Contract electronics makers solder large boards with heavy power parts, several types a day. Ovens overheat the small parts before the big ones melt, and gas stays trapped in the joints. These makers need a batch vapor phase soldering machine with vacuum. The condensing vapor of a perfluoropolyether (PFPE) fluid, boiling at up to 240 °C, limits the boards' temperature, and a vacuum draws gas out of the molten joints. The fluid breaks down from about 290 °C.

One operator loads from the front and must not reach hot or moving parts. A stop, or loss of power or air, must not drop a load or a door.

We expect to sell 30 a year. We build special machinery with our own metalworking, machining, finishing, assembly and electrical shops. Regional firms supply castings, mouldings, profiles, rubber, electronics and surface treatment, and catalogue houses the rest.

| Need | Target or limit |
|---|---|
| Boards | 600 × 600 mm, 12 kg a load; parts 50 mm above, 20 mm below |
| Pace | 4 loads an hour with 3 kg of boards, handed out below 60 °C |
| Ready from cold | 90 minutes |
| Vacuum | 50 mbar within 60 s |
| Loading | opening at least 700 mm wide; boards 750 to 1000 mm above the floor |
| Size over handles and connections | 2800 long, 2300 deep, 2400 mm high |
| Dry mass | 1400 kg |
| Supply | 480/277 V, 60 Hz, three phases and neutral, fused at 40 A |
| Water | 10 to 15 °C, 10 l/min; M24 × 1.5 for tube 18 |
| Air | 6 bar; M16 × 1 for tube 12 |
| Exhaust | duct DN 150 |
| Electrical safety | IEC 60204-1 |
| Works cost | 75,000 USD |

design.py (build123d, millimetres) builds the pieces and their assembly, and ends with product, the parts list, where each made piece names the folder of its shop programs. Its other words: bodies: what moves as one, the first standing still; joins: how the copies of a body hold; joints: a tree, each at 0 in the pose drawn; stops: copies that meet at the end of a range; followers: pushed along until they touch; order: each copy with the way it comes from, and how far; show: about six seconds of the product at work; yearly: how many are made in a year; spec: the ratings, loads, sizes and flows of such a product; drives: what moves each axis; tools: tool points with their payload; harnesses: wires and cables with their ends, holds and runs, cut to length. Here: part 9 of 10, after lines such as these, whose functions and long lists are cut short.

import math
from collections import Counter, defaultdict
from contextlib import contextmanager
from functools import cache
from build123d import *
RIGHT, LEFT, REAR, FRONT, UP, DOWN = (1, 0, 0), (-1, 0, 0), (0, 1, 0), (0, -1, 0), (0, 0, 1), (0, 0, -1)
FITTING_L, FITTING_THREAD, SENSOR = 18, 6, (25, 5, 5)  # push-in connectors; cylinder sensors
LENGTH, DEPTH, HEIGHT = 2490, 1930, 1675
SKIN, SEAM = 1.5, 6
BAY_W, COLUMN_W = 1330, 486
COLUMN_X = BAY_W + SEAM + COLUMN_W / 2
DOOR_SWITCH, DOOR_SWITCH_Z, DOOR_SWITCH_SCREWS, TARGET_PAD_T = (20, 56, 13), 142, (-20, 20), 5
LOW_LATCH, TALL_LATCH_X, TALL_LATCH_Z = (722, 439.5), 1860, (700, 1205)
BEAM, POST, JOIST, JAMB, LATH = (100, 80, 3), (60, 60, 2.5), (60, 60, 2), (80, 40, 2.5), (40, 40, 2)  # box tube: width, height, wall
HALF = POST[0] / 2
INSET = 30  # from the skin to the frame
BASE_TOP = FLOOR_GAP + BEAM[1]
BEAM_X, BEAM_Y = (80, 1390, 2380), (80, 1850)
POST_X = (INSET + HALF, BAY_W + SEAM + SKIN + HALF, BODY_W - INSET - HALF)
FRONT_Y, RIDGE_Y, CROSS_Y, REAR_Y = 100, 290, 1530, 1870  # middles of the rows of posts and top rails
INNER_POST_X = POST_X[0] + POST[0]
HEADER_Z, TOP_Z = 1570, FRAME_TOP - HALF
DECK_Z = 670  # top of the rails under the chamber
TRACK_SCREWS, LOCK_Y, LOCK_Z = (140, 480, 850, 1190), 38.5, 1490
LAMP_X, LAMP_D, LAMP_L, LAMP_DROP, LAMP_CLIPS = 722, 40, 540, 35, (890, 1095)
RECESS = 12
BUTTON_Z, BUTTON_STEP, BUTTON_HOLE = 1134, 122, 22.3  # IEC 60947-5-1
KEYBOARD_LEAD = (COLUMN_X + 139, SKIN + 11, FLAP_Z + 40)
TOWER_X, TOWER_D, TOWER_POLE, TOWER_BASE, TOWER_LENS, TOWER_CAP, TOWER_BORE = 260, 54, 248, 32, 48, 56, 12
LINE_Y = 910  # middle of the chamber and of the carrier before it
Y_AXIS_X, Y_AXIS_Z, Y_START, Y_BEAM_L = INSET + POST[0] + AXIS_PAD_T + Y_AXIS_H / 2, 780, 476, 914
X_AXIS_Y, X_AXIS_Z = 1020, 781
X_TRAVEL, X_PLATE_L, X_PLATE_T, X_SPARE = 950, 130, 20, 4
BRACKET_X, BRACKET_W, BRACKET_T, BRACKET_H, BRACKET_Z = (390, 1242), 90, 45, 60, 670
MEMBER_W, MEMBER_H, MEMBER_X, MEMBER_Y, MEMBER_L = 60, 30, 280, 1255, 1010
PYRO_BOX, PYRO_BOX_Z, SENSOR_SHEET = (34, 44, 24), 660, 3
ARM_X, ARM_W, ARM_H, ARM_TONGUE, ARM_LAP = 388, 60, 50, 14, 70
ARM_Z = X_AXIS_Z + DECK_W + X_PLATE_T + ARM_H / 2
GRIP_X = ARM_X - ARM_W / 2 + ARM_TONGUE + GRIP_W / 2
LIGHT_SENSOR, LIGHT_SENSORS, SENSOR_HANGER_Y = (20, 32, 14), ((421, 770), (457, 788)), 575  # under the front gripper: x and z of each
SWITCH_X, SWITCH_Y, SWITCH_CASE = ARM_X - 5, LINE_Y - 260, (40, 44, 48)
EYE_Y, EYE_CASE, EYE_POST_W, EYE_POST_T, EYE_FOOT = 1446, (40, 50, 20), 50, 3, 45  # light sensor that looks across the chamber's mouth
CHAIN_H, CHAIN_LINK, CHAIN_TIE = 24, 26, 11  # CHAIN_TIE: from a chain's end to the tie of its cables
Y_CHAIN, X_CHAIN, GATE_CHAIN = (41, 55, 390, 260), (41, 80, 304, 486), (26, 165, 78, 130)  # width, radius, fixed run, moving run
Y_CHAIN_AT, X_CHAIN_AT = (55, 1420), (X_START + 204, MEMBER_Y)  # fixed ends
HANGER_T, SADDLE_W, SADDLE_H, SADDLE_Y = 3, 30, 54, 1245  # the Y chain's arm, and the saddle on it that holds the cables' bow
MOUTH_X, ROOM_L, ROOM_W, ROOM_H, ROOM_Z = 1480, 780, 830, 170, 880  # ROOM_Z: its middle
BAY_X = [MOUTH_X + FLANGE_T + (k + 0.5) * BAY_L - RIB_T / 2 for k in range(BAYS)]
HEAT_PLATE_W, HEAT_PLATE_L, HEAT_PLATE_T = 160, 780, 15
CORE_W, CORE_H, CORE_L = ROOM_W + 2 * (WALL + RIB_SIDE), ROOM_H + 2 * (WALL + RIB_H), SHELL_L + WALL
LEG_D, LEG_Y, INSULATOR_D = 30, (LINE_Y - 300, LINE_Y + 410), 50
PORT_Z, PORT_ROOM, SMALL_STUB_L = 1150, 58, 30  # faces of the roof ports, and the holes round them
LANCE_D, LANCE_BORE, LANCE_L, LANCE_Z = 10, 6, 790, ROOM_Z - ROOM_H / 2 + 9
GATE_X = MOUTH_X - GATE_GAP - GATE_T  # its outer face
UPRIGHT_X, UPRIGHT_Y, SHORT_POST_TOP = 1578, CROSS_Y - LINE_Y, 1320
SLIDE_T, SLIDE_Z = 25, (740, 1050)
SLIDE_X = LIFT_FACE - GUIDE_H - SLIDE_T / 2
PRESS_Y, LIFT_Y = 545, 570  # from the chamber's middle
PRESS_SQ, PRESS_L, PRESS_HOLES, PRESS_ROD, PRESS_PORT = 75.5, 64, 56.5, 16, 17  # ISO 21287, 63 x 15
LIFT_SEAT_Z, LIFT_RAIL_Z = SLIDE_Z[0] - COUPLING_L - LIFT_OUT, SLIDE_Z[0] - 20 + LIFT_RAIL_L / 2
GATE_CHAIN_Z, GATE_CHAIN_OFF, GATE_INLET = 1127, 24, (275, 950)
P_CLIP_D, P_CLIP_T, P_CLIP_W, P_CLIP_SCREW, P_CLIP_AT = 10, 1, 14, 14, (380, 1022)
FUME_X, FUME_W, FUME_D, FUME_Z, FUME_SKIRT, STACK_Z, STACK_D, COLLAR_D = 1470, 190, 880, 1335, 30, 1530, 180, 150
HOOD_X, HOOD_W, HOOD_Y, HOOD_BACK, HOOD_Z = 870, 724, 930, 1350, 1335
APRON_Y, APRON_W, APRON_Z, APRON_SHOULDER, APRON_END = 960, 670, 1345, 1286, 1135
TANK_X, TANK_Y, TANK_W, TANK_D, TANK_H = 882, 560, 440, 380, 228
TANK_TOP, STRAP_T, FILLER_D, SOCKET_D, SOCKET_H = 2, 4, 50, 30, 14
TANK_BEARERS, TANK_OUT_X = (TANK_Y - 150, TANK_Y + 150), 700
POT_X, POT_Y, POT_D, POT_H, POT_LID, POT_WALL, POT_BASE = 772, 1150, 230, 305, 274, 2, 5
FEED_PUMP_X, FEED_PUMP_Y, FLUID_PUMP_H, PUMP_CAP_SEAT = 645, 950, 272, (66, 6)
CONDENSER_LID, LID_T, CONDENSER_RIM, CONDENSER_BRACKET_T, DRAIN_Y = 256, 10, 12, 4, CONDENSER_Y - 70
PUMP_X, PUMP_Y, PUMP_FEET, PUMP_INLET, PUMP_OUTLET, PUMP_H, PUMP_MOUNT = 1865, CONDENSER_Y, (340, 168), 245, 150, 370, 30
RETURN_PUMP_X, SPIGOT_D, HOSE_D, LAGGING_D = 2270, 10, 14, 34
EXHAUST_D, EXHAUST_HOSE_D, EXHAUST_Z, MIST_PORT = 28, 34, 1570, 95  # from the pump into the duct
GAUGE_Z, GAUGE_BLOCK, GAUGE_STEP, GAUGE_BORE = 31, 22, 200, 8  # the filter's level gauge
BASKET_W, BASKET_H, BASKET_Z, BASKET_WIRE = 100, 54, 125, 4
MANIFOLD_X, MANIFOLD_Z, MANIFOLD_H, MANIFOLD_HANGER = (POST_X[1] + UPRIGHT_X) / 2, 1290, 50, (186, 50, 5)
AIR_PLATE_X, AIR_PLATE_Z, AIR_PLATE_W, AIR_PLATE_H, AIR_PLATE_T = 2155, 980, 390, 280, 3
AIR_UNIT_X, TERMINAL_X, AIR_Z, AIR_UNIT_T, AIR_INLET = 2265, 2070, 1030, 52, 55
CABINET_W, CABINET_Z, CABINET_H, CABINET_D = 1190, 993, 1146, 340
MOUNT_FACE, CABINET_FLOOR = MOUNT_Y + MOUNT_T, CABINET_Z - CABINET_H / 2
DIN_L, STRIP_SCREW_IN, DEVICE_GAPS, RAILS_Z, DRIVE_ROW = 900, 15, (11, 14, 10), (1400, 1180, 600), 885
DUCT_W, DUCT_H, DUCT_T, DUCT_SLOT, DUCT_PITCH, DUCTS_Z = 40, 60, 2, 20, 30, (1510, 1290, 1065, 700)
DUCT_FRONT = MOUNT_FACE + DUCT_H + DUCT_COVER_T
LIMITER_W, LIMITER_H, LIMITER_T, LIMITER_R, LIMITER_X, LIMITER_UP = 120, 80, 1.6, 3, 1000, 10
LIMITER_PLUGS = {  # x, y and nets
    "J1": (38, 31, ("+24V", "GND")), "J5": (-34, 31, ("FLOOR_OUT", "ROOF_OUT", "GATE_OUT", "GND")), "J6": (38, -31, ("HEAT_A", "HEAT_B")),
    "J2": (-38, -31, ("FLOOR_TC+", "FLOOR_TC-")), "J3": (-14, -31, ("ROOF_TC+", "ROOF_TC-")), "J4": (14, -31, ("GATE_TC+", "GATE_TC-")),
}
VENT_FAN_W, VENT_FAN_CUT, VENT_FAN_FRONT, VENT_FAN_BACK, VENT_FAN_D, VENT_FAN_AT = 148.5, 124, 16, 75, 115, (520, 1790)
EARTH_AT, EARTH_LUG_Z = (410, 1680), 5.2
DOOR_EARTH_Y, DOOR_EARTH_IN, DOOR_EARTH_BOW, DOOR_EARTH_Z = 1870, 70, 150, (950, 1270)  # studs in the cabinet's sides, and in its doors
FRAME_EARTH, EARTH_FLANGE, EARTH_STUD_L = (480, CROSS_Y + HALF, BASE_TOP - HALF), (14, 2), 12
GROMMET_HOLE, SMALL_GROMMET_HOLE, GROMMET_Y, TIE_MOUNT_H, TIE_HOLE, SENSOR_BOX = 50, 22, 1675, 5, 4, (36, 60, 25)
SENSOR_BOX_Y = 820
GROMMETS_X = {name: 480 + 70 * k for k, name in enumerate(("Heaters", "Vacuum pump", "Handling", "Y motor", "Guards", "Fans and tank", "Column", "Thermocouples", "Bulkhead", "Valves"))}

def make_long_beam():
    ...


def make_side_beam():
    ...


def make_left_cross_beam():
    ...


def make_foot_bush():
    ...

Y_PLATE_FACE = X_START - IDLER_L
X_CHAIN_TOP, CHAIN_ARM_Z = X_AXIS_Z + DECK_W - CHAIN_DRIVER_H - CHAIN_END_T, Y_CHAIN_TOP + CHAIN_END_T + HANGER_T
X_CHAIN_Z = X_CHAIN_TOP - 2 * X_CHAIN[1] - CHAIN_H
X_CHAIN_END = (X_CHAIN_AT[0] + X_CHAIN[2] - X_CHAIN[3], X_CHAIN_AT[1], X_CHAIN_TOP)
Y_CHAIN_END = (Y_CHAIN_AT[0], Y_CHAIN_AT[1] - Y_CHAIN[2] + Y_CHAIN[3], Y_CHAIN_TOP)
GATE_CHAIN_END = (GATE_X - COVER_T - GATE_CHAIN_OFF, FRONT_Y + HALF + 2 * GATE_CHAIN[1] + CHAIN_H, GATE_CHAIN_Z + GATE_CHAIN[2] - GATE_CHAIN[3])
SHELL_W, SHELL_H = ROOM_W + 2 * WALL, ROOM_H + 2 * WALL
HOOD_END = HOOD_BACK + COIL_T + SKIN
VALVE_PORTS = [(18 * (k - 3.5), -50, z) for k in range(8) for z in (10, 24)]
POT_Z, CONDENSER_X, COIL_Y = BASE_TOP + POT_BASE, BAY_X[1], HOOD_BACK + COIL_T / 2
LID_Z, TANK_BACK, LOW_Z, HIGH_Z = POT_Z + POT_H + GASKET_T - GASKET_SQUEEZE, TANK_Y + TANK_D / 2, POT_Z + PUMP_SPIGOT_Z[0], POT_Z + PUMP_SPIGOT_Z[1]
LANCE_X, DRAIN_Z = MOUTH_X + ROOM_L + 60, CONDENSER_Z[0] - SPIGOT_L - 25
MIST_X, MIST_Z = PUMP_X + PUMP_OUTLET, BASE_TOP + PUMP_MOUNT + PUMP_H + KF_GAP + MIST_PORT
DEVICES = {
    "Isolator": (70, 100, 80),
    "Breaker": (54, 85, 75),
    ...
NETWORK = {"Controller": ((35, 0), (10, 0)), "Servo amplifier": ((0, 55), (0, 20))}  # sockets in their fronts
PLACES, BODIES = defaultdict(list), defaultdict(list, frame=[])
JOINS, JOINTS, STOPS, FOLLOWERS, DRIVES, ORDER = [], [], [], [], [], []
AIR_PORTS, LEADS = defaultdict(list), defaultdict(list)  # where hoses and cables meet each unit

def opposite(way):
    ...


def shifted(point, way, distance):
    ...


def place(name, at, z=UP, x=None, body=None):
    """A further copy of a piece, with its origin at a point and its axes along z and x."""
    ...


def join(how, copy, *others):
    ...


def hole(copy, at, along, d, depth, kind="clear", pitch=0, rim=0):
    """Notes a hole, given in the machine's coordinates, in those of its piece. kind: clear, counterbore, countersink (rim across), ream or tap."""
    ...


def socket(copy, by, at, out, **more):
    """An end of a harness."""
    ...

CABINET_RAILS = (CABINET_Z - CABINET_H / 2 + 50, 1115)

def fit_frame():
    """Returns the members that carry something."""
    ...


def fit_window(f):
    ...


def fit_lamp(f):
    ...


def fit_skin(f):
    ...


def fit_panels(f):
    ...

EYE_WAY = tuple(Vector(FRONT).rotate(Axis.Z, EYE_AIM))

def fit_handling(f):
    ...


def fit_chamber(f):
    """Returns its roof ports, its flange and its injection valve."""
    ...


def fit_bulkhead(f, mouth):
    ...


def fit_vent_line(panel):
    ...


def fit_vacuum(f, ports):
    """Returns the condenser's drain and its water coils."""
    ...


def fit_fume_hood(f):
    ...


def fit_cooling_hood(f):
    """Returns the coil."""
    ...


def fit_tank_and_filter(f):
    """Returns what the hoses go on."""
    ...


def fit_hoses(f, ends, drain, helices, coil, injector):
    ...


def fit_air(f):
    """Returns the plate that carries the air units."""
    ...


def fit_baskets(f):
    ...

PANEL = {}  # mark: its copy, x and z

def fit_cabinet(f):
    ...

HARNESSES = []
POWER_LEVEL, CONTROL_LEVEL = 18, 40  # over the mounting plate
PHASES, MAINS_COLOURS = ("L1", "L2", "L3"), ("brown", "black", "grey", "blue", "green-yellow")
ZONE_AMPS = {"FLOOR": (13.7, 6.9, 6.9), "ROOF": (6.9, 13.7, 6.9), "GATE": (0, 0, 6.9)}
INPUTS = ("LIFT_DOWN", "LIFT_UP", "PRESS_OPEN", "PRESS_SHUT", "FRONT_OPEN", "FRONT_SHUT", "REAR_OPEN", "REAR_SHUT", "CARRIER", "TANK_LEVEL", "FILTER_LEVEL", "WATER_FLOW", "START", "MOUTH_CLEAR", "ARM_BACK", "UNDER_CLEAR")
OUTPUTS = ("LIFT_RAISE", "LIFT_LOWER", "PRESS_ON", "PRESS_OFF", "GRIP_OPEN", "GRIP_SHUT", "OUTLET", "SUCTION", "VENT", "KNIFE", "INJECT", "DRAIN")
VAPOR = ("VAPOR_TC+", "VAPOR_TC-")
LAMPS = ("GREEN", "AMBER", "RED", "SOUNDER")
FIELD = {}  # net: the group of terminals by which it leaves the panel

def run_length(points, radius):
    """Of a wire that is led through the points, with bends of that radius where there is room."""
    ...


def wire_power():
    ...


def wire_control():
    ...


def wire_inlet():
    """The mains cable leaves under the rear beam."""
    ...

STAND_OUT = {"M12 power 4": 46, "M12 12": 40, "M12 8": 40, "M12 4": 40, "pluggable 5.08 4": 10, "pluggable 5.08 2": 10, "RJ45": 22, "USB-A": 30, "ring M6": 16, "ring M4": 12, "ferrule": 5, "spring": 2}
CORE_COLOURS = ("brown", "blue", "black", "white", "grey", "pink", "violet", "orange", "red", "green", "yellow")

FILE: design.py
def fork(*at, **along):
    """A loose breakout; it lies along the way that leads to it, unless that is given."""
    return {"at": at, **along}


def strap(copy, at, out, along, d):
    """A cable tie round the copy and a bundle of that diameter, which lies on its face."""
    return {"tie": copy, "at": shifted(at, out, d / 2), "along": along}


def puts(entry, copy):
    """Whether that entry of the order brings the copy."""
    return copy in entry.get("put", ()) or any(puts(inner, copy) for inner in entry.get("steps", ()))


def mount(copy, at, out, along, d, deep=0, bench=True):
    """A tie mount on a face of the copy, and the tie through it. It is stuck on at the bench, or as soon as the copy stands on the painted frame's feet.
    deep: it lies so far inside a case, and goes on right after the copy."""
    body = next(body for body, copies in BODIES.items() if copy in copies)
    base, k = place("Tie mount", at, out, along, body), max(k for k, entry in enumerate(ORDER) if puts(entry, copy) or puts(entry, "@foot 6"))
    steps, after = (ORDER[k]["steps"], len(ORDER[k]["steps"])) if "group" in ORDER[k] and bench else (ORDER, k + 1 + ("group" in ORDER[k]))
    if deep:
        after = next(n for n, entry in enumerate(steps, 1) if puts(entry, copy))
    steps.insert(after, {"put": [base], "from": list(out), "travel": 10 + deep})
    join("glue", base, copy)
    return strap(base, shifted(at, out, TIE_MOUNT_H), out, along, d)


def duct_mount(row, x, d, along=DOWN):
    """On the cover of a wiring duct."""
    return mount(f"Duct cover-{row + 1}", (x, DUCT_FRONT, DUCTS_Z[row]), REAR, along, d, CABINET_D)


def sheet_tie(copy, at, out, along, thick, d):
    """The tie goes through two holes in a sheet."""
    for s in (-1, 1):
        hole(copy, shifted(at, Vector(out).cross(Vector(along)), s * (TIE_HOLE + 1)), opposite(out), TIE_HOLE, thick)
    return strap(copy, shifted(at, out, 1.5), out, along, d)


def chain_tie(number, end, out, along, d):
    """At the moving end of an energy chain, the tie goes through the comb of its bracket."""
    return strap(f"Chain end-{number}", shifted(shifted(end, along, -CHAIN_TIE), out, 1), out, along, d)


def bow(start, end, out):
    """The two corners of a half turn from one tie to another above it."""
    rise = end["at"][2] - start["at"][2]
    corner = shifted(start["at"], out, rise / 2 + CHAIN_TIE)
    return corner, shifted(corner, UP, rise)


def strip_end(mark, x, deck=CONTROL_LEVEL):
    """Field wires get their ferrules once they are drawn in, and enter a deck of a terminal row from below, so far right of its middle."""
    copy, middle, z = PANEL[mark]
    return socket(copy, "ferrule", (middle + x, MOUNT_FACE + deck, z - DEVICES["Terminal row"][1] / 2), DOWN, row=LEFT, pitch=10 if mark == "X1" else 5, fitted_in_place=True)


def valve_end(first, count):
    """So many outlets of the valve terminal."""
    spots = [Vector(TERMINAL_X - x, CROSS_Y + HALF + AIR_PLATE_T + z, AIR_Z + y) for x, y, z in VALVE_PORTS[first : first + count]]
    return socket("Valve terminal-1", "fitting", sum(spots, Vector()) / count, DOWN, pins={str(k + 1): tuple(spot) for k, spot in enumerate(spots)})


def air_line(d, start, end, net):
    return f"PU hose {d}x{0.7 * d:.0f}", d, start, end, [net], 0


def sensor_line(start, end, net):
    return "3x0.14 flex cable", 3, start, end, ["+24V", "GND", net], 0.02


def load_line(start, end, net, amps=0.4):
    return "2x0.5 cable", 4.5, start, end, [net, "GND"], amps


def guard_line(start, end, place_in_loop, *more, loop="LOOP"):
    nets = [f"{loop}{channel}_{place_in_loop + k}" for k in (0, 1) for channel in (1, 2)] + list(more)
    return f"{len(nets)}x0.25 cable", 4.5, start, end, nets, 0.3


def loom(name, ways, lines=(), wires=()):
    """A harness outside the ducts. ways: ends, holds and the points between them; the sizes of an energy chain stand for the run through it.
    lines: kind, diameter, the two ends, nets and amps of each cable or hose. wires: net, size, amps and the ends of each single wire."""
    names, ends, holds, runs, cables, pins = {}, {}, {}, [], [], defaultdict(list)
    served = Counter(id(end) for end in [*(end for line in lines for end in line[2:4]), *(wire[3] for wire in wires)])

    def spot(item):
        return item if isinstance(item, tuple) else shifted(item["at"], item["out"], STAND_OUT.get(item["by"], 0)) if "out" in item else item["at"]

    def enter(item, before):
        if "out" in item:
            names[id(item)] = f"{item['on']} {len(ends) + 1}"
            ends[names[id(item)]] = {"board": item["on"], "ref": item["by"], "keyed": "coding keys"} if item["by"] in LIMITER_PLUGS else item
        else:
            names[id(item)] = f"hold {len(holds) + 1}"
            item["along"] = item.get("along") or tuple((Vector(spot(item)) - Vector(spot(before))).normalized())
            holds[names[id(item)]] = item

    def run(start, *rest):
        *between, end = rest
        if between and isinstance(between[0], list):
            _, radius, fixed, moved = between[0]
            return {"via": [names[id(start)], round(fixed + math.pi * radius + moved + 2 * CHAIN_TIE), names[id(end)]], "chain": True}
        points = [spot(item) for item in (start, *rest)]
        chord, axes = Vector(points[-1]) - Vector(points[0]), [Vector(item.get("out") or item["along"]) for item in (start, end)]
        length = run_length(points, 40) if between else math.ceil(Edge.make_spline(points, [axis * math.copysign(1, axis.dot(chord)) for axis in axes]).length)
        tied = all("out" not in item or served[id(item)] > 2 for item in (start, end))
        return {"via": [names[id(start)], length, *between, names[id(end)]], **({"cover": "grey sleeve" if wires else "sleeve"} if tied else {})}

    def terminal(end, net, own):
        """Each core of a cable, and each wire on a terminal row, has its own; other single wires of one net share theirs."""
        own = own or end["by"] == "ferrule"
        if own or net not in pins[id(end)]:
            pins[id(end)].append(net)
        return str(len(pins[id(end)]) if own else pins[id(end)].index(net) + 1)

    for way in ways:
        nodes = [k for k, item in enumerate(way) if isinstance(item, dict)]
        for k in nodes:
            if id(way[k]) not in names:
                enter(way[k], way[k - 1])
        runs += [run(*way[a : b + 1]) for a, b in zip(nodes, nodes[1:])]
    for kind, d, start, end, nets, amps in lines:
        cores = [[net, terminal(start, net, True), terminal(end, net, True), *(("green-yellow", 0) if net == "PE" else (colour, amps))] for net, colour in zip(nets, MAINS_COLOURS if "PE" in nets else CORE_COLOURS)]
        cables.append({"kind": kind, "d": d, "from": names[id(start)], "to": names[id(end)], **({"cores": cores} if cores else {"amps": amps})})
    singles = [[net, *(f"{names[id(end)]}.{terminal(end, net, False)}" for end in pair), size, amps] for net, size, amps, *stations in wires for pair in zip(stations, stations[1:])]
    for mark, (copy, _, _) in PANEL.items():
        FIELD.update({net: f"{mark} top" for end in ends.values() if end.get("on") == copy for net in pins[id(end)]})
    HARNESSES.append({"name": name, "after": ORDER[-1]["put"][0], "ends": ends, "holds": holds, "runs": runs, "cables": cables, "wires": singles})


def servo_lines(mark, motor, amps):
    """Returns the amplifier's two sockets, and the cables from them to the motor."""
    copy, x, z = PANEL[mark]
    under = z - DEVICES["Servo amplifier"][1] / 2
    power, encoder = socket(copy, "pluggable 5.08 4", (x, DUCT_FRONT + 36, under), DOWN, row=RIGHT), socket(copy, "M12 8", (x, DUCT_FRONT + 10, under), DOWN)
    return power, encoder, [("4x0.5 screened chain cable 600 V", 6.5, power, LEADS[motor][0], [f"{mark}_U", f"{mark}_V", f"{mark}_W", "PE"], amps),
                            ("6x0.25 screened twisted chain cable", 6, encoder, LEADS[motor][1], [f"{mark}_{net}" for net in ("5V", "0V", "CLOCK+", "CLOCK-", "DATA+", "DATA-")], 0.2)]


def wire_y_motor():
    power, encoder, lines = servo_lines("U2", "Y motor-1", 4.4)
    plugs, x, d = LEADS["Y motor-1"], GROMMETS_X["Y motor"], 10
    below, beside = duct_mount(3, PANEL["U2"][1], d), fork(290, 1490, 990)
    loom("Y motor", [
        [power, below, (x, GROMMET_Y, 480), (x, GROMMET_Y, 330), (x - 60, CROSS_Y - 18, 300), mount("Cabinet rail-1", (450, CROSS_Y - 18, CABINET_RAILS[0] - HALF), DOWN, LEFT, d), (300, CROSS_Y - 30, 420), (135, CROSS_Y - 55, 440),
         mount("Post-1", (135, CROSS_Y - HALF, 580), FRONT, UP, d), (INNER_POST_X + HALF + 8, CROSS_Y - HALF - 8, 700), mount("Post-1", (INNER_POST_X + HALF, CROSS_Y - 10, 820), RIGHT, UP, d),
         (290, 1510, 930), beside, (290, 1437, plugs[0]["at"][2]), plugs[0]],
        [encoder, below], [beside, (290, 1437, plugs[1]["at"][2]), plugs[1]]], lines)


def wire_handling():
    """The cables of the X motor and the thermometer go through the Y chain; the arm's sensor cable and the grippers' air go through both chains.
    Out of each chain's moving end they turn in a short bow, which is tied at both ends to the same carriage."""
    power, encoder, lines = servo_lines("U1", "X motor-1", 2.6)
    strip, valves, plugs, x, d = strip_end("X2", -55), valve_end(0, 4), LEADS["X motor-1"], GROMMETS_X["Handling"], 16
    (chain_x, chain_y), back, deck_z, side = Y_CHAIN_AT, CROSS_Y + HALF, ARM_Z - ARM_H / 2, ARM_X - ARM_W / 2
    below, inside = duct_mount(3, PANEL["U1"][1], 10), fork(x, GROMMET_Y, 455)
    beam = mount("Left cross beam-1", (400, CROSS_Y + 15, BASE_TOP), UP, LEFT, d)
    y_end, saddle = chain_tie(2, Y_CHAIN_END, DOWN, FRONT, d), sheet_tie("Cable saddle-1", (chain_x, SADDLE_Y, CHAIN_ARM_Z + SADDLE_H), UP, FRONT, HANGER_T, d)
    x_end, deck = chain_tie(3, X_CHAIN_END, DOWN, RIGHT, 12), sheet_tie("X carriage plate-1", (X_CHAIN_END[0] - 8, MEMBER_Y, deck_z), UP, RIGHT, X_PLATE_T, 12)
    drop_y, split = X_AXIS_Y + 68, mount("Cross member-1", (MEMBER_X + 30, MEMBER_Y, X_CHAIN_Z), UP, RIGHT, d)
    beside = [sheet_tie("X carriage plate-1", (side - 23, X_AXIS_Y + y, deck_z), UP, FRONT, X_PLATE_T, 11) for y in (100, -70)]
    box_in, box_out = (socket("Sensor box-1", "spring", shifted((side - SENSOR_BOX[2] / 2, SENSOR_BOX_Y, ARM_Z), out, SENSOR_BOX[1] / 2), out, row=UP, pitch=2) for out in (REAR, FRONT))
    ways = [
        [power, below, inside, (x, GROMMET_Y, 300), (x - 80, CROSS_Y + 25, 195), beam, (220, back + 15, 195), (70, back + 25, 230), mount("Post-1", (INNER_POST_X - HALF, CROSS_Y + 15, 450), LEFT, UP, d),
         mount("Axis rail-1", (INSET, 1660, Y_AXIS_Z), LEFT, UP, d), (20, 1660, 900), (chain_x, 1550, 880), (chain_x, 1500, 823),
         mount("Axis rail-1", (chain_x, chain_y + CHAIN_TIE, Y_AXIS_Z + HALF), UP, FRONT, d), list(Y_CHAIN), y_end, *bow(y_end, saddle, REAR), saddle,
         sheet_tie("Chain arm-1", (112, 1136, CHAIN_ARM_Z), UP, (0.6, -0.8, 0), HANGER_T, d), (160, drop_y, 985), (215, drop_y, 980),
         sheet_tie("Chain arm-1", (Y_PLATE_FACE + HANGER_T, drop_y, 870), RIGHT, DOWN, HANGER_T, d), (Y_PLATE_FACE + 18, drop_y, 795), mount("Y carriage plate-1", (Y_PLATE_FACE, drop_y, 768), RIGHT, DOWN, d, bench=False),
         (205, drop_y, 650), (215, MEMBER_Y, X_CHAIN_Z + 13), split,
         mount("Cross member-1", (X_CHAIN_AT[0] - CHAIN_TIE, MEMBER_Y, X_CHAIN_Z), UP, RIGHT, 12), list(X_CHAIN), x_end, *bow(x_end, deck, LEFT), deck, shifted(deck["at"], RIGHT, 55), *beside, box_in],
        [encoder, below], [strip, inside],
        [valves, (valves["at"][0], back + 20, 870), mount("Condenser rail-1", (1920, back, 870), REAR, LEFT, 10), (1860, back, 800), mount("Condenser rail-1", (1740, CROSS_Y, 840), DOWN, LEFT, 10), (1640, back + 15, 800),
         mount("Short post-1", (UPRIGHT_X, back, 680), REAR, DOWN, 10), mount("Short post-1", (UPRIGHT_X, back, 320), REAR, DOWN, 10), (UPRIGHT_X, back + 10, 220),
         mount("Post-2", (POST_X[1], back, 220), REAR, LEFT, 10), *[mount("Left cross beam-1", (at, CROSS_Y + 15, BASE_TOP), UP, LEFT, 10) for at in (1100, 750)], beam]]

    head, head_in, head_out = LEADS["thermometer"]
    member_z, motor = X_CHAIN_Z - MEMBER_H / 2, fork(1190, 1197, X_AXIS_Z, along=RIGHT)
    along = [mount("Cross member-1", (at, MEMBER_Y - MEMBER_W / 2, member_z), FRONT, RIGHT, 11) for at in (520, 790, 1060)]
    ways += [[split, (400, MEMBER_Y - 42, X_CHAIN_Z + 8), *along, (1125, 1210, member_z), (1125, 1197, X_AXIS_Z), motor, plugs[0]], [motor, plugs[1]],
             [along[-1], (BRACKET_X[1] - 22, 1212, member_z), mount("Outrigger-2", (BRACKET_X[1] - 22, 1160, X_CHAIN_Z - MEMBER_H), UP, FRONT, 4), (1190, 1110, member_z), shifted(head_out["at"], DOWN, 45), head_out]]
    lines += [("10x0.14 chain cable", 5.5, strip, box_in, ["+24V", "GND", *INPUTS[4:9], *INPUTS[-2:]], 0.15), ("2x0.25 screened chain cable", 4, strip, head_out, ["+24V", "BOARD_TEMP"], 0.02)]

    switch = socket("Carrier switch-1", "lead", (SWITCH_X - SWITCH_CASE[0] / 2, SWITCH_Y, ARM_Z + ARM_H / 2 + 12), LEFT)
    front = mount("Arm-1", (side, SENSOR_BOX_Y - 110, ARM_Z), LEFT, FRONT, 10)
    ways += [[beside[-1], *[(side - SENSOR_BOX[2] - 8, SENSOR_BOX_Y + y, ARM_Z - 10) for y in (40, -40)], front], [box_out, front], [front, shifted(switch["at"], (-1, 0.3, 0), 32), switch]]
    for cylinder, word, tie, box in (("Gripper cylinder-1", "FRONT", front, box_out), ("Gripper cylinder-2", "REAR", beside[0], box_in)):
        for port, sensor, state in zip(AIR_PORTS[cylinder], LEADS[cylinder], ("OPEN", "SHUT")):
            for end in (port, sensor):
                _, y, z = end["at"]
                lead_in = math.copysign(45, tie["at"][1] - y)
                ways.append([deck, end] if end is port and box is box_in else [tie, (side - 40, y + lead_in, z), (side - 40, y, z), end])
            lines += [air_line(4, valves, port, f"{word}_{state}_AIR"), sensor_line(box, sensor, f"{word}_{state}")]
    eyes, hanger = LEADS["arm sensors"], sheet_tie("Sensor hanger-1", (GRIP_X + 34, SENSOR_HANGER_Y + SENSOR_SHEET, 796), REAR, DOWN, SENSOR_SHEET, 5)
    ways += [[front, (side - 10, 660, ARM_Z - 10), (side - 5, 640, 822), shifted(hanger["at"], (0, 0.4, 1), 26), hanger]]
    ways += [[hanger, shifted(eye["at"], (0, 1, -1), 26), shifted(eye["at"], DOWN, 26), eye] for eye in eyes]
    loom("Handling", ways, [*lines, *[sensor_line(box_out, end, net) for end, net in zip((switch, *eyes), ("CARRIER", *INPUTS[-2:]))]])
    loom("Thermometer", [[head, shifted(head["at"], DOWN, 25), shifted(head_in["at"], (0, -1, 0.8), 45), shifted(head_in["at"], FRONT, 45), head_in]], [("2x0.14 flex cable", 3, head, head_in, ["IR+", "IR-"], 0)])


def wire_bulkhead():
    """Air and piston sensors of the four cylinders; an arch of hose follows each press cylinder as it lifts.
    The knife's air and ioniser cable come down from the roof along the hood's cheek, so that they stay above all that the arm carries."""
    strip, valves, x, post_x, under, back = strip_end("X4", -48, POWER_LEVEL), valve_end(7, 9), GROMMETS_X["Bulkhead"], UPRIGHT_X + HALF, DECK_Z - POST[1], CROSS_Y + HALF
    rail = mount("Condenser rail-1", (1880, CROSS_Y, 900), UP, LEFT, 24)
    bearers = [mount(f"Chamber bearer-{k + 1}", (*spot, under), DOWN, FRONT, 17) for k, spot in enumerate(((1660, LEG_Y[0]), (1660, LEG_Y[1] - 15)))]
    low = fork(1690, 1380, under - 15)
    ways = [[valves, (valves["at"][0], back + 25, 915), (1950, back + 20, 917), rail, (1790, 1470, 920), (1750, 1470, under), low, *bearers[::-1]],
            [strip, (x, GROMMET_Y, 480), (x, GROMMET_Y, 300), mount("Post-2", (POST_X[1], back, 280), REAR, RIGHT, 7), (1470, back + 10, 270), (1520, CROSS_Y - 45, 250),
             riser := mount("Short post-1", (UPRIGHT_X + 10, CROSS_Y - HALF, 380), FRONT, UP, 7), (1680, 1470, under - 40), low]]
    knife, ioniser = AIR_PORTS["knife"][0], LEADS["knife"][0]
    ceiling, cheek_x, parted = TOP_Z - HALF, HOOD_X + HOOD_W / 2, fork(knife["at"][0] + 50, knife["at"][1] - 3, knife["at"][2] + 8, along=LEFT)
    drop = [sheet_tie("Right cheek-1", (cheek_x, y, z), RIGHT, DOWN, SKIN, 11) for y, z in ((HOOD_Y + 50, 1440), (HOOD_Y + 40, HOOD_Z + 25))]
    ways += [[rail, (1700, CROSS_Y + 15, 925), (post_x + 10, back + 12, 950), *[mount("Short post-1", (post_x - 18, back, z), REAR, UP, 11) for z in (1060, 1290)], (UPRIGHT_X, CROSS_Y - 15, ceiling - 12),
              mount("Top rail-1", (1490, CROSS_Y - 15, ceiling), DOWN, LEFT, 11), (POST_X[1] + 15, CROSS_Y - 65, ceiling - 11), *[mount("Long tie-2", (POST_X[1], y, ceiling), DOWN, FRONT, 11) for y in (1380, 1200)],
              (POST_X[1], 1110, ceiling - 14), (cheek_x + 12, HOOD_Y + 55, 1510), *drop, (cheek_x + 7, parted["at"][1], parted["at"][2]), parted], [parted, knife], [parted, ioniser]]
    lines = [air_line(8, valves, knife, "KNIFE_AIR"), load_line(strip, ioniser, "KNIFE", 0.2)]
    for k, (word, s, upright) in enumerate((("FRONT", -1, "Bulkhead post-1"), ("REAR", 1, "Short post-1"))):
        lift, press, y = f"Lift cylinder-{k + 1}", f"Press cylinder-{k + 1}", LINE_Y + s * PRESS_Y
        post = mount(upright, (post_x, LINE_Y + s * UPRIGHT_Y, 1040), RIGHT, UP, 11)
        feed, over = fork(1560, LINE_Y + s * (LIFT_Y - 130), LIFT_SEAT_Z - 165), fork(1555, y - s * PRESS_PORT, 1003)
        if s > 0:
            ways += [[rail, (1700, CROSS_Y, 920), (post_x + 14, CROSS_Y, 960), post], [low, (1660, 1320, 560), feed]]
        else:
            ways += [[bearers[0], (post_x + 30, RIDGE_Y + 20, under - 15), mount(upright, (post_x, RIDGE_Y, 740), RIGHT, UP, 11), post], [bearers[0], (1670, 490, 570), feed]]
        cap, sensor = mount(press, (SLIDE_X + SLIDE_T / 2 + PRESS_L, y, ROOM_Z), RIGHT, DOWN, 3, bench=False), LEADS[press][0]
        ways += [[post, (post_x + 25, LINE_Y + s * UPRIGHT_Y, 1220), (1570, y - s * 20, 1225), over],
                 [over, shifted(cap["at"], UP, 60), cap, shifted(cap["at"], DOWN, 75), shifted(sensor["at"], DOWN, 37), sensor]]
        ways += [[over, port] for port in AIR_PORTS[press]] + [[feed, shifted(end["at"], end["out"], 70), end] for end in AIR_PORTS[lift] + LEADS[lift]]
        lines += [air_line(d, valves, port, f"{word}_{job}_{n + 1}") for job, d, cylinder in (("LIFT", 8, lift), ("PRESS", 6, press)) for n, port in enumerate(AIR_PORTS[cylinder])]
        lines += [sensor_line(strip, lead, net) for lead, net in zip(LEADS[press] + LEADS[lift], (INPUTS[2 + k], "LIFT_UP", "LIFT_DOWN"))]
    eye = LEADS["Mouth sensor-1"][0]
    ways.append([riser, (UPRIGHT_X + 10, CROSS_Y - HALF - 15, 450), (UPRIGHT_X, EYE_Y, 480), (POST_X[1] + HALF + 8, EYE_Y - 10, 490), mount("Deck rail-1", (POST_X[1] + HALF, EYE_Y - 10, DECK_Z - HALF), RIGHT, UP, 3),
                 sheet_tie("Sensor stand-1", (POST_X[1], EYE_Y, 750), EYE_WAY, UP, EYE_POST_T, 3), eye])
    loom("Bulkhead", ways, [*lines, sensor_line(strip, eye, "MOUTH_CLEAR")])


def wire_fans_and_tank():
    strip, x, front, floor = strip_end("X3", -50), GROMMETS_X["Fans and tank"], CROSS_Y - HALF, BASE_TOP + STRAP_T
    ties = [sheet_tie("Fan wall-1", (lead["at"][0] - 70, HOOD_END, APRON_Z + 12), REAR, RIGHT, SKIN, 8) for lead in LEADS["fans"]]
    rise = [mount(f"Cabinet rail-{k + 1}", (at, front, z), FRONT, UP, 11) for k, (at, z) in enumerate(zip((x, 640), CABINET_RAILS))]
    pump = socket("Fluid pump-1", "lead", (FEED_PUMP_X, FEED_PUMP_Y - 35, 380), FRONT)
    gauge = socket("Level gauge-1", "lead", (POT_X + POT_D / 2 + 30, POT_Y + GAUGE_BLOCK / 2, POT_Z + GAUGE_Z), REAR)
    probe = socket("Level probe-1", "M12 4", (TANK_X - 150, TANK_Y - 120, floor + TANK_H + TANK_TOP + SOCKET_H + 40), UP)
    split, behind, before = fork(x, 1600, 350), *[mount("Filter bearer-2", (x, y, BASE_TOP), UP, FRONT, 8) for y in (1380, 850)]
    loom("Fans and tank", [
        [strip, (x, GROMMET_Y, 480), (x, GROMMET_Y, 350), split, (x, front - 10, 350), rise[0], mount("Cabinet-1", (740, CROSS_Y + HALF, 800), FRONT, UP, 11), rise[1], (520, front - 10, 1250), (520, HOOD_END + 12, APRON_Z + 10), *ties],
        *[[tie, shifted(lead["at"], DOWN, 32), lead] for tie, lead in zip(ties, LEADS["fans"])],
        [split, (x, 1500, 340), (x, 1460, 200), behind, (930, 1290, 200), *[sheet_tie("Filter base-1", (928, y, POT_Z), UP, FRONT, POT_BASE, 7) for y in (1220, 990)], (900, 900, 200), before,
         (x, 775, 205), mount("Tank trough-1", (x, TANK_BACK, 330), REAR, UP, 3), (x, 760, 440), mount("Tank top-1", (790, 650, floor + TANK_H + TANK_TOP), UP, FRONT, 3),
         (765, 570, 430), (742, 520, 470), (740, 510, 550), shifted(probe["at"], UP, 82), probe],
        [behind, shifted(gauge["at"], REAR, 110), gauge], [before, (810, 810, 260), (FEED_PUMP_X, 840, 300), shifted(pump["at"], FRONT, 60), pump]],
        [*[load_line(strip, lead, "FANS", 0.75) for lead in LEADS["fans"]], load_line(strip, pump, "FEED_PUMP", 2.5), sensor_line(strip, gauge, "FILTER_LEVEL"), sensor_line(strip, probe, "TANK_LEVEL")])


def wire_heaters():
    """Silicone wires in a sleeve, with screened leads for the thermocouples. The zones are in star."""
    strip, x, sense_x, under, rail_z = strip_end("X1", 0, POWER_LEVEL), GROMMETS_X["Heaters"], GROMMETS_X["Thermocouples"], DECK_Z - POST[1], CABINET_RAILS[0] - HALF
    inlet, gate_inlet = LEADS["inlets"]
    y, chain_x, post_y = inlet[1], GATE_CHAIN_END[0], FRONT_Y + HALF
    rail = [mount("Cabinet rail-1", (at, CROSS_Y + 15, rail_z), DOWN, RIGHT, 19) for at in (760, 1200)]
    deck = [mount("Deck rail-1", (POST_X[1], at, under), DOWN, FRONT, 19) for at in (1380, 1040, 700)]
    forks = {at: fork(at + 20, y, ROOM_Z) for at in sorted({*BAY_X, *(end["at"][0] for end in LEADS["FLOOR"])}, reverse=True)}
    gate, board = fork(GATE_X - 18, 390, ROOM_Z, along=REAR), duct_mount(3, LIMITER_X, 6)
    ways = [[strip, (x, GROMMET_Y, 480), (x, GROMMET_Y, 330), (600, CROSS_Y + 30, 410), *rail, (1300, 1480, 410), (POST_X[1], 1485, 430), mount("Post-2", (POST_X[1], CROSS_Y - HALF, 510), FRONT, UP, 19), (POST_X[1], 1485, under - 12), *deck,
             (1375, 560, under - 14), *[mount("Chamber bearer-1", (at, LEG_Y[0] - HALF, under + HALF), FRONT, RIGHT, 16) for at in (1520, 1870, 2220)], (2335, 560, 650), (2345, y, 780), (2345, y, ROOM_Z), inlet, *forks.values()],
            [deck[-1], mount("Deck rail-1", (POST_X[1], 380, under), DOWN, FRONT, 10), (POST_X[1], 250, under - 20), (POST_X[1] + HALF + 10, 190, under - 30), mount("Deck rail-1", (POST_X[1] + HALF, 180, under + HALF), RIGHT, UP, 10),
             *[mount("Column post-1", (chain_x - 2, post_y, z), REAR, UP, 10) for z in (820, GATE_CHAIN_Z - CHAIN_TIE)], list(GATE_CHAIN),
             tail := chain_tie(1, GATE_CHAIN_END, FRONT, UP, 10), (*tail["at"][:2], P_CLIP_AT[1]),
             {"by": "Cable clip-1", "at": (gate_inlet[0] - P_CLIP_T - P_CLIP_D / 2, *P_CLIP_AT), "along": FRONT}, (1398, 320, P_CLIP_AT[1]), shifted(gate_inlet, (-1, 0.1, 0.8), 48), shifted(gate_inlet, LEFT, 45),
             shifted(gate_inlet, RIGHT, 36), shifted(gate["at"], FRONT, 40), gate],
            [board, (sense_x, GROMMET_Y, 560), (sense_x, GROMMET_Y, 330), (1100, CROSS_Y + 30, 410), rail[-1]]]
    lines, wires, cutouts = [], [], []
    for (zone, amps), plug, phases in zip(ZONE_AMPS.items(), ("J2", "J3", "J4"), ((0, 1, 2, 0), (0, 1, 2, 1), (2,))):
        studs, guards, (couple, earth), (plug_x, plug_z, nets) = LEADS[zone], LEADS[f"{zone} cutouts"], LEADS[f"{zone} sensors"], LIMITER_PLUGS[plug]
        amplifier = socket("Limiter board-1", plug, (LIMITER_X - plug_x, MOUNT_FACE + 32, DRIVE_ROW + plug_z), REAR)
        ways.append([amplifier, shifted(amplifier["at"], REAR, 50), board])
        if zone == "GATE":
            ways += [[gate, (*end["at"][:2], ROOM_Z), end] for end in studs] + [[gate, end] for end in (couple, *guards, earth)]
        else:
            z = ROOM_Z + math.copysign(SHELL_H / 2 + HEAT_PLATE_T + 5, earth["at"][2] - ROOM_Z)
            ways += [[forks[BAY_X[1]], (BAY_X[1] - 5, y, ROOM_Z), (BAY_X[1], y - 4, z), inside := fork(BAY_X[1], LINE_Y - CORE_W / 2, z), couple], [inside, guards[1]], [inside, earth]]
            ways += [[forks[at], (at - 5, y, ROOM_Z), (at, y - 4, z), (at, LINE_Y - CORE_W / 2, z), end] for at, end in zip(BAY_X, guards) if end is not guards[1]]
            ways += [[forks[end["at"][0]], (end["at"][0], y, ROOM_Z), end] for end in studs]
        lines.append(("2x0.22 screened PTFE flex cable, type K", 3, amplifier, couple, nets, 0))
        wires += [(f"{zone}_{PHASES[k]}", f"{2.5 if amps[k] > 10 else 1.5} mm2 black silicone 600 V", amps[k], strip, *[end for end, phase in zip(studs[::2], phases) if phase == k][::-1]) for k in set(phases)]
        wires += [("N", f"{2.5 if max(amps) > 10 else 1.5} mm2 blue silicone 600 V", max(amps), strip, *studs[::-2]), ("PE", "2.5 mm2 green-yellow silicone", 0, strip, earth)]
        cutouts += guards[::-1] if zone == "FLOOR" else guards
    wires += [(net, "0.5 mm2 white PTFE 600 V", 0.3, *pair) for net, *pair in zip(("HEAT_B", *(f"CUTOUT_{n}" for n in range(1, len(cutouts))), "HEAT_C"), (strip, *cutouts), (*cutouts, strip))]
    loom("Heaters", ways, lines, wires)

def wire_vacuum_pump():
    strip, x, box = strip_end("X1", 65), GROMMETS_X["Vacuum pump"], socket("Vacuum pump-1", "screw", (PUMP_X - 230, PUMP_Y, 500), LEFT, row=REAR, pitch=5)
    ties = [mount("Left cross beam-1", (at, CROSS_Y + HALF, 150), REAR, RIGHT, 9) for at in (760, 1200)]
    split, stud = fork(x, GROMMET_Y, 330), socket("Earth stud-1", "ring M6", shifted(FRAME_EARTH, REAR, EARTH_FLANGE[1]), UP, row=REAR)
    loom("Vacuum pump", [[strip, (x, GROMMET_Y, 480), split, (x, GROMMET_Y, 170), *ties, mount("Side beam-2", (BEAM_X[1], 1650, BASE_TOP), UP, RIGHT, 9), (1480, PUMP_Y, 190), (1480, PUMP_Y, 500), box],
                         [split, (x, GROMMET_Y, 280), shifted(stud["at"], (0, 0.1, 1), 70), stud]],
         [("4x1.5 cable 600 V", 8.5, strip, box, [*(f"PUMP_{phase}" for phase in PHASES), "PE"], 2.2)], [("PE", "10 mm2 green-yellow", 0, strip, stud)])


def wire_valves():
    """The valves for air, water and fluid, the return pump, the gauge and the vapor thermocouple."""
    strip, x, front, back, face = strip_end("X4", 20), GROMMETS_X["Valves"], CROSS_Y - HALF, CROSS_Y + HALF, CROSS_Y + HALF + AIR_PLATE_T
    water = socket("Water manifold-1", "lead", (MANIFOLD_X - 66, back + 30, MANIFOLD_Z), LEFT)
    gauge = socket("Vacuum gauge-1", "M12 4", (BAY_X[0] + 30, LINE_Y, PORT_Z + 100), RIGHT)
    drain = socket("Fluid valve-2", "lead", (BAY_X[1] - 71, DRAIN_Y, 609), LEFT)
    inject = socket("Fluid valve-1", "lead", (LANCE_X + 15, LINE_Y + 15, LANCE_Z + 50), REAR)
    pump = socket("Fluid pump-2", "lead", (RETURN_PUMP_X, PUMP_Y - 35, 380), FRONT)
    terminal, dump = socket("Valve terminal-1", "M12 12", (TERMINAL_X + 60, face + 16, AIR_Z + 50), UP), socket("Air unit-1", "lead", (AIR_UNIT_X - 53, face + AIR_UNIT_T / 2, AIR_Z + 70), UP)
    split, over = fork(1240, 1620, 340), fork(2300, face + 20, 1175)
    rise = [mount("Post-2", (POST_X[1], back, z), REAR, UP, 8) for z in (500, 840, 1180)]
    foot, beam = mount("Short post-1", (UPRIGHT_X, front, 230), FRONT, RIGHT, 13), [mount("Right cross beam-2", (at, front + 15, BASE_TOP), UP, RIGHT, 12) for at in (1820, 2100)]
    corner = mount("Post-3", (POST_X[2], front, 520), FRONT, UP, 11)
    deck, vapor = [mount("Deck rail-2", (POST_X[2] - 10, y, DECK_Z - POST[1]), DOWN, FRONT, d) for y, d in ((1350, 7), (1080, 5))], LEADS["vapor"][0]
    hood = [mount("Fume hood back-1", (FUME_X + FUME_W, y, FUME_Z + FUME_SKIRT / 2), RIGHT, FRONT, 3) for y in (1300, 1020)]
    loom("Valves", [
        [strip, (x, GROMMET_Y, 480), (x, GROMMET_Y, 340), split, (1290, 1590, 320), (1290, front - 15, 240), mount("Post-2", (POST_X[1], front, 230), FRONT, RIGHT, 13), foot, *beam,
         (2250, front - 10, 190), (POST_X[2], front - 10, 200), mount("Post-3", (POST_X[2], front, 300), FRONT, UP, 11), corner, (2355, front - 8, 580), (2355, back + 12, 740),
         *[mount("Post-3", (POST_X[2], back, z), REAR, UP, 9) for z in (880, 1100)], (POST_X[2], face + 10, 1175), over, shifted(terminal["at"], UP, 95), terminal],
        [over, shifted(dump["at"], UP, 75), dump],
        [corner, (POST_X[2], front - 12, 600), *deck, (2345, 985, 595), shifted(inject["at"], REAR, 60), inject],
        [deck[0], (2350, 1260, 595), (2350, 1250, 700), shifted(vapor["at"], RIGHT, 60), vapor],
        [beam[1], (2230, 1540, 200), (2245, 1590, 300), shifted(pump["at"], FRONT, 55), pump],
        [foot, (1625, front - 6, 240), mount("Short post-1", (UPRIGHT_X + HALF, back - 15, 420), RIGHT, UP, 5), shifted(drain["at"], LEFT, 70), drain],
        [split, (POST_X[1], back + 12, 370), *rise, shifted(water["at"], LEFT, 45), water],
        [rise[-1], mount("Post-2", (POST_X[1], back, 1430), REAR, UP, 4), (POST_X[1] + 25, back + 8, 1590),
         *[mount("Top rail-1", (at, back, TOP_Z - 15), REAR, RIGHT, 3) for at in (1450, 1640)], (1680, back + 6, 1590), (1675, 1400, 1360), *hood, (1710, LINE_Y, 1340), shifted(gauge["at"], RIGHT, 85), gauge]],
        [("12x0.14 cable", 6, strip, terminal, [*OUTPUTS[:10], "GND"], 0.4), load_line(strip, dump, "SAFE"), load_line(strip, inject, "INJECT"), load_line(strip, drain, "DRAIN"), load_line(strip, pump, "RETURN_PUMP", 2.5),
         ("4x0.34 cable", 5, strip, water, ["WATER", "GND", "+24V", "WATER_FLOW"], 0.6), ("3x0.25 screened cable", 4, strip, gauge, ["+24V", "GND", "PRESSURE"], 0.5),
         ("2x0.22 screened PTFE flex cable, type K", 3, strip, vapor, VAPOR, 0)])


def pipe_air():
    """The supply of the valve terminal, and the pilot air of the three vacuum valves."""
    y = CROSS_Y + HALF + AIR_PLATE_T + AIR_UNIT_T / 2
    supply = [socket("Air unit-1", "fitting", (AIR_UNIT_X - 75 + FITTING_L, y, AIR_Z), LEFT), socket("Valve terminal-1", "fitting", (TERMINAL_X + 90 - FITTING_L, y, AIR_Z), RIGHT)]
    loom("Air supply", [supply], [air_line(10, *supply, "AIR")])
    valves, ports = valve_end(4, 3), [AIR_PORTS[valve][0] for valve in ("Vacuum valve-1", "Vacuum valve-2", "Vent valve-1")]
    x = valves["at"][0]
    split, top = mount("Valve terminal-1", (TERMINAL_X + 27, y + 36, AIR_Z - 20), REAR, UP, 8), mount("Top rail-1", (x, CROSS_Y + HALF, TOP_Z - 15), REAR, LEFT, 7)
    hose = [strap("Exhaust hose-1", (PUMP_X + PUMP_OUTLET, at, EXHAUST_Z - EXHAUST_HOSE_D / 2), DOWN, FRONT, 8) for at in (1380, 1060)]
    loom("Pilot air", [[valves, shifted(valves["at"], DOWN, 40), (x, y + 50, AIR_Z - 90), split, (x + 70, y, 1560), (x + 70, y - 20, TOP_Z - 15), top, (1970, y - 15, TOP_Z - 20), (1970, 1520, 1530), *hose,
                        shifted(ports[2]["at"], UP, 170), ports[2]],
                       [split, (x + 10, y + 50, AIR_Z + 30), shifted(ports[1]["at"], UP, 140), ports[1]],
                       [hose[-1], (MIST_X - 20, LINE_Y + 70, 1530), shifted(ports[0]["at"], UP, 130), ports[0]]],
         [air_line(4, valves, port, f"{net}_AIR") for port, net in zip(ports, OUTPUTS[6:9])])


def front_socket(mark, k):
    """The first or second network socket of a device."""
    copy, middle, height = PANEL[mark]
    name = copy.rpartition("-")[0]
    return socket(copy, "RJ45", (middle - NETWORK[name][k][0], MOUNT_FACE + DEVICES[name][2], height + NETWORK[name][k][1]), REAR)


def wire_cabinet():
    """Its earth, its fan, and the field bus from the controller through both amplifiers."""
    strip, stud = strip_end("X1", -70), LEADS["Cabinet-1"][0]
    loom("Cabinet earth", [[strip, (EARTH_AT[0], 1615, 470), shifted(stud["at"], (0, -1, 0.15), 60), stud]], wires=[("PE", "10 mm2 green-yellow", 0, strip, stud)])
    strip, fan = strip_end("X1", 30), socket("Cabinet fan-1", "lead", (VENT_FAN_AT[0], VENT_FAN_AT[1] - VENT_FAN_CUT / 2, CABINET_FLOOR + 50), FRONT)
    loom("Cabinet fan", [[strip, shifted(strip["at"], DOWN, 100), fan]], [("2x0.75 cable", 5.5, strip, fan, ["230V_L", "230V_N"], 0.1)])
    start, end = front_socket("A1", 0), front_socket("U2", 0)
    tie = duct_mount(2, (start["at"][0] + end["at"][0]) / 2, 6, LEFT)
    loom("Field bus 1", [[start, shifted(start["at"], REAR, 70), shifted(start["at"], (0, 1, -1.3), 70), shifted(tie["at"], RIGHT, 70), tie, shifted(tie["at"], LEFT, 70),
                          shifted(end["at"], (0, 1, 1.2), 76), shifted(end["at"], REAR, 76), end]], [("Cat6", 6, start, end, [], 0)])
    pair = front_socket("U2", 1), front_socket("U1", 0)
    loom("Field bus 2", [[pair[0], *[shifted(end["at"], REAR, 76) for end in pair], pair[1]]], [("Cat6", 6, *pair, [], 0)])


def basket_ties(copy, spots, along, d):
    """On the outer wire of a basket's floor."""
    return [strap(copy, (x, y, BASKET_Z + 1.5 * BASKET_WIRE), UP, along, d) for x, y in spots]


def wire_door_earths():
    """A strap from the cabinet to each of its doors, with a bow of slack for the swing."""
    for name, way, fixed, swung in zip(("Outer", "Inner"), (RIGHT, LEFT), LEADS["door earths"][:2], LEADS["door earths"][2:]):
        bow = (swung["at"][0] + DOOR_EARTH_BOW * way[0], DOOR_EARTH_Y, sum(DOOR_EARTH_Z) / 2)
        loom(f"{name} door earth", [[fixed, bow, swung]], wires=[("PE", "6 mm2 green-yellow", 0, fixed, swung)])


def wire_guards():
    """The door switches and the signal tower, by the left baskets."""
    strip, x, lane_x, lane_y, d = strip_end("X2", 48), GROMMETS_X["Guards"], 204, 1426, 12
    tower = socket("Green lamp-1", "spring", (TOWER_X, RIDGE_Y, HEIGHT + TOWER_POLE + TOWER_BASE - 8), DOWN, row=RIGHT, pitch=1.6, fitted_in_place=True, after="Tower pole-1")
    switches = [socket(f"Door switch-{k + 1}", "lead", (at, INSET - DOOR_SWITCH[2] / 2, DOOR_SWITCH_Z + DOOR_SWITCH[1] / 2), UP) for k, at in enumerate((BAY_W - LOW_LATCH[0], LOW_LATCH[0], TALL_LATCH_X))]
    bearers = [mount(f"Tank bearer-{k + 1}", (lane_x, TANK_BEARERS[k], BASE_TOP), UP, FRONT, d) for k in (1, 0)]
    beam = [mount("Long beam-1", (at, FRONT_Y, BASE_TOP), UP, RIGHT, size) for at, size in ((530, 10), (670, 8), (1100, 5), (1560, 5))]
    loom("Guards", [
        [strip, (x, GROMMET_Y, 480), (x, GROMMET_Y, 290), (690, lane_y, 250), (630, lane_y, 140), *basket_ties("Cross basket-1", [(520, lane_y), (290, lane_y)], LEFT, d), (lane_x, lane_y, 138),
         *basket_ties("Side basket-1", [(lane_x, at) for at in (1320, 1100, 900)], FRONT, d), (lane_x, 780, 196), *bearers, (lane_x, FRONT_Y + 10, 195), *beam[:3], (POST_X[1], 155, 192), beam[3],
         mount("Column post-2", (2 * COLUMN_X - POST_X[1], FRONT_Y + HALF, 220), REAR, RIGHT, 5), (TALL_LATCH_X, FRONT_Y + HALF + 7, 220), shifted(switches[2]["at"], UP, 50), switches[2]],
        *[[tie, (switch["at"][0], 90, 200), shifted(switch["at"], UP, 50), switch] for tie, switch in zip(beam, switches[:2])],
        [bearers[1], (150, 220, 200), (105, 130, 240), *[mount("Front post-1", (POST_X[0] + HALF, FRONT_Y + 10, z), RIGHT, UP, 6) for z in (420, 910, 1400)], (120, 180, 1490), (TOWER_X, RIDGE_Y, 1520), (TOWER_X, RIDGE_Y, 1600), tower]],
        [*[guard_line(strip, switch, 1 + k) for k, switch in enumerate(switches)], ("5x0.34 cable", 5.5, strip, tower, [*LAMPS, "GND"], 0.2)])


def wire_column():
    """Screen, buttons, window lock and lamp, by the right baskets; and the keyboard's lead over the flap's hinge."""
    strip, network, x, lane_x, lane_y, post_x, d = strip_end("X3", 42), front_socket("A1", 1), GROMMETS_X["Column"], 1266, 1426, POST_X[1] + HALF, 16
    power, data, usb = (socket("Screen case-1", by, (at, RECESS + 45, 1260), REAR, row=RIGHT) for by, at in (("pluggable 5.08 2", 1470), ("RJ45", 1520), ("USB-A", 1700)))
    buttons = [socket(f"Contact block-{k + 1}", "screw", (COLUMN_X + (k - 1) * BUTTON_STEP, SKIN + 48, BUTTON_Z), REAR, row=RIGHT, pitch=6) for k in range(3)]
    lock, lamp = socket("Guard lock-1", "lead", (1281, LOCK_Y + 15, LOCK_Z), REAR), socket("Lamp-1", "lead", (LAMP_X + LAMP_L, FRONT_Y, HEADER_Z - HALF - LAMP_DROP), RIGHT)
    post = [mount("Column post-1", (post_x, FRONT_Y + 10, z), RIGHT, UP, size) for z, size in ((340, d), (700, d), (1060, d), (1190, 12), (1400, 8))]
    inside, head = fork(x, GROMMET_Y, 455, along=DOWN), mount("Column post-1", (POST_X[1], FRONT_Y + HALF, LOCK_Z), REAR, LEFT, 8)
    loom("Column", [
        [strip, inside, (x, GROMMET_Y, 290), (920, lane_y + 10, 250), (970, lane_y, 142), *basket_ties("Cross basket-2", [(1080, lane_y)], RIGHT, d), (1190, 1450, 145), (lane_x, 1430, 200), (lane_x, 1370, 200), (lane_x, 1310, 142),
         *basket_ties("Side basket-2", [(lane_x, 1230), (lane_x, 920)], FRONT, d), (lane_x, 780, 198), *[mount(f"Tank bearer-{k + 1}", (lane_x, TANK_BEARERS[k], BASE_TOP), UP, FRONT, d) for k in (1, 0)],
         (lane_x, 280, 195), (post_x + 14, 150, 215), *post, (post_x + 12, 140, LOCK_Z), head, shifted(lock["at"], REAR, 82), lock],
        [network, shifted(network["at"], REAR, 75), (x, GROMMET_Y, 800), duct_mount(3, x, 6), inside], [head, (1325, 138, 1500), shifted(lamp["at"], RIGHT, 45), lamp],
        *[[tie, (post_x + 12, 125, end["at"][2]), (end["at"][0], 125, end["at"][2]), end] for tie, group_ends in ((post[2], buttons), (post[3], (power, data))) for end in group_ends]],
        [("2x1 cable", 6, strip, power, ["24V_COLUMN", "GND"], 2.5), ("Cat6", 6, network, data, [], 0), guard_line(strip, buttons[0], 0), sensor_line(strip, buttons[1], "START"),
         ("2x0.25 cable", 3.5, strip, buttons[2], ["+24V", "RESET"], 0.05), guard_line(strip, lock, 0, "LOCK", "GND", loop="WINDOW"), load_line(strip, lamp, "24V_COLUMN", 0.5)])
    keyboard = socket("Keyboard-1", "lead", KEYBOARD_LEAD, REAR)
    loom("Keyboard", [[keyboard, shifted(KEYBOARD_LEAD, REAR, 190), shifted(KEYBOARD_LEAD, (0.1, 1, 0.3), 190), mount("Column post-2", (COLUMN_X + COLUMN_W / 2 - SKIN - POST[0], FRONT_Y + 20, 1080), LEFT, UP, 4), (1740, 135, 1260), shifted(usb["at"], REAR, 75), usb]], [("USB cable", 3.5, keyboard, usb, [], 0.1)])


# ---------------- The whole machine, in the order of assembly

members = fit_frame()
fit_baskets(members)
hose_ends = fit_tank_and_filter(members)
fit_fume_hood(members)
roof_ports, chamber_mouth, injection_valve = fit_chamber(members)
fit_bulkhead(members, chamber_mouth)
condenser_drain, condenser_coils = fit_vacuum(members, roof_ports)
support_bars = fit_handling(members)
cooling_coil = fit_cooling_hood(members)
fit_vent_line(fit_air(members))
fit_hoses(members, hose_ends, condenser_drain, condenser_coils, cooling_coil, injection_valve)
fit_cabinet(members)
wire_power()
wire_inlet()
wire_cabinet()
wire_y_motor()
wire_handling()
wire_bulkhead()
wire_fans_and_tank()
wire_heaters()
wire_vacuum_pump()
wire_valves()
pipe_air()
fit_lamp(members)
fit_window(members)
fit_skin(members)
wire_guards()
wire_column()
wire_control()
fit_panels(members)
wire_door_earths()

# ======================================== Assembly and product ========================================

if __name__ == "__main__":
    assembly = Compound(children=[
        *[at * make_long_beam() for at in PLACES["Long beam"]],  # Long beam
        *[at * make_side_beam() for at in PLACES["Side beam"]],  # Side beam
        *[at * make_foot_bush() for at in PLACES["Foot bush"]],  # Foot bush
        PLACES["Left cross beam"][0] * make_left_cross_beam(),  # Left cross beam-1
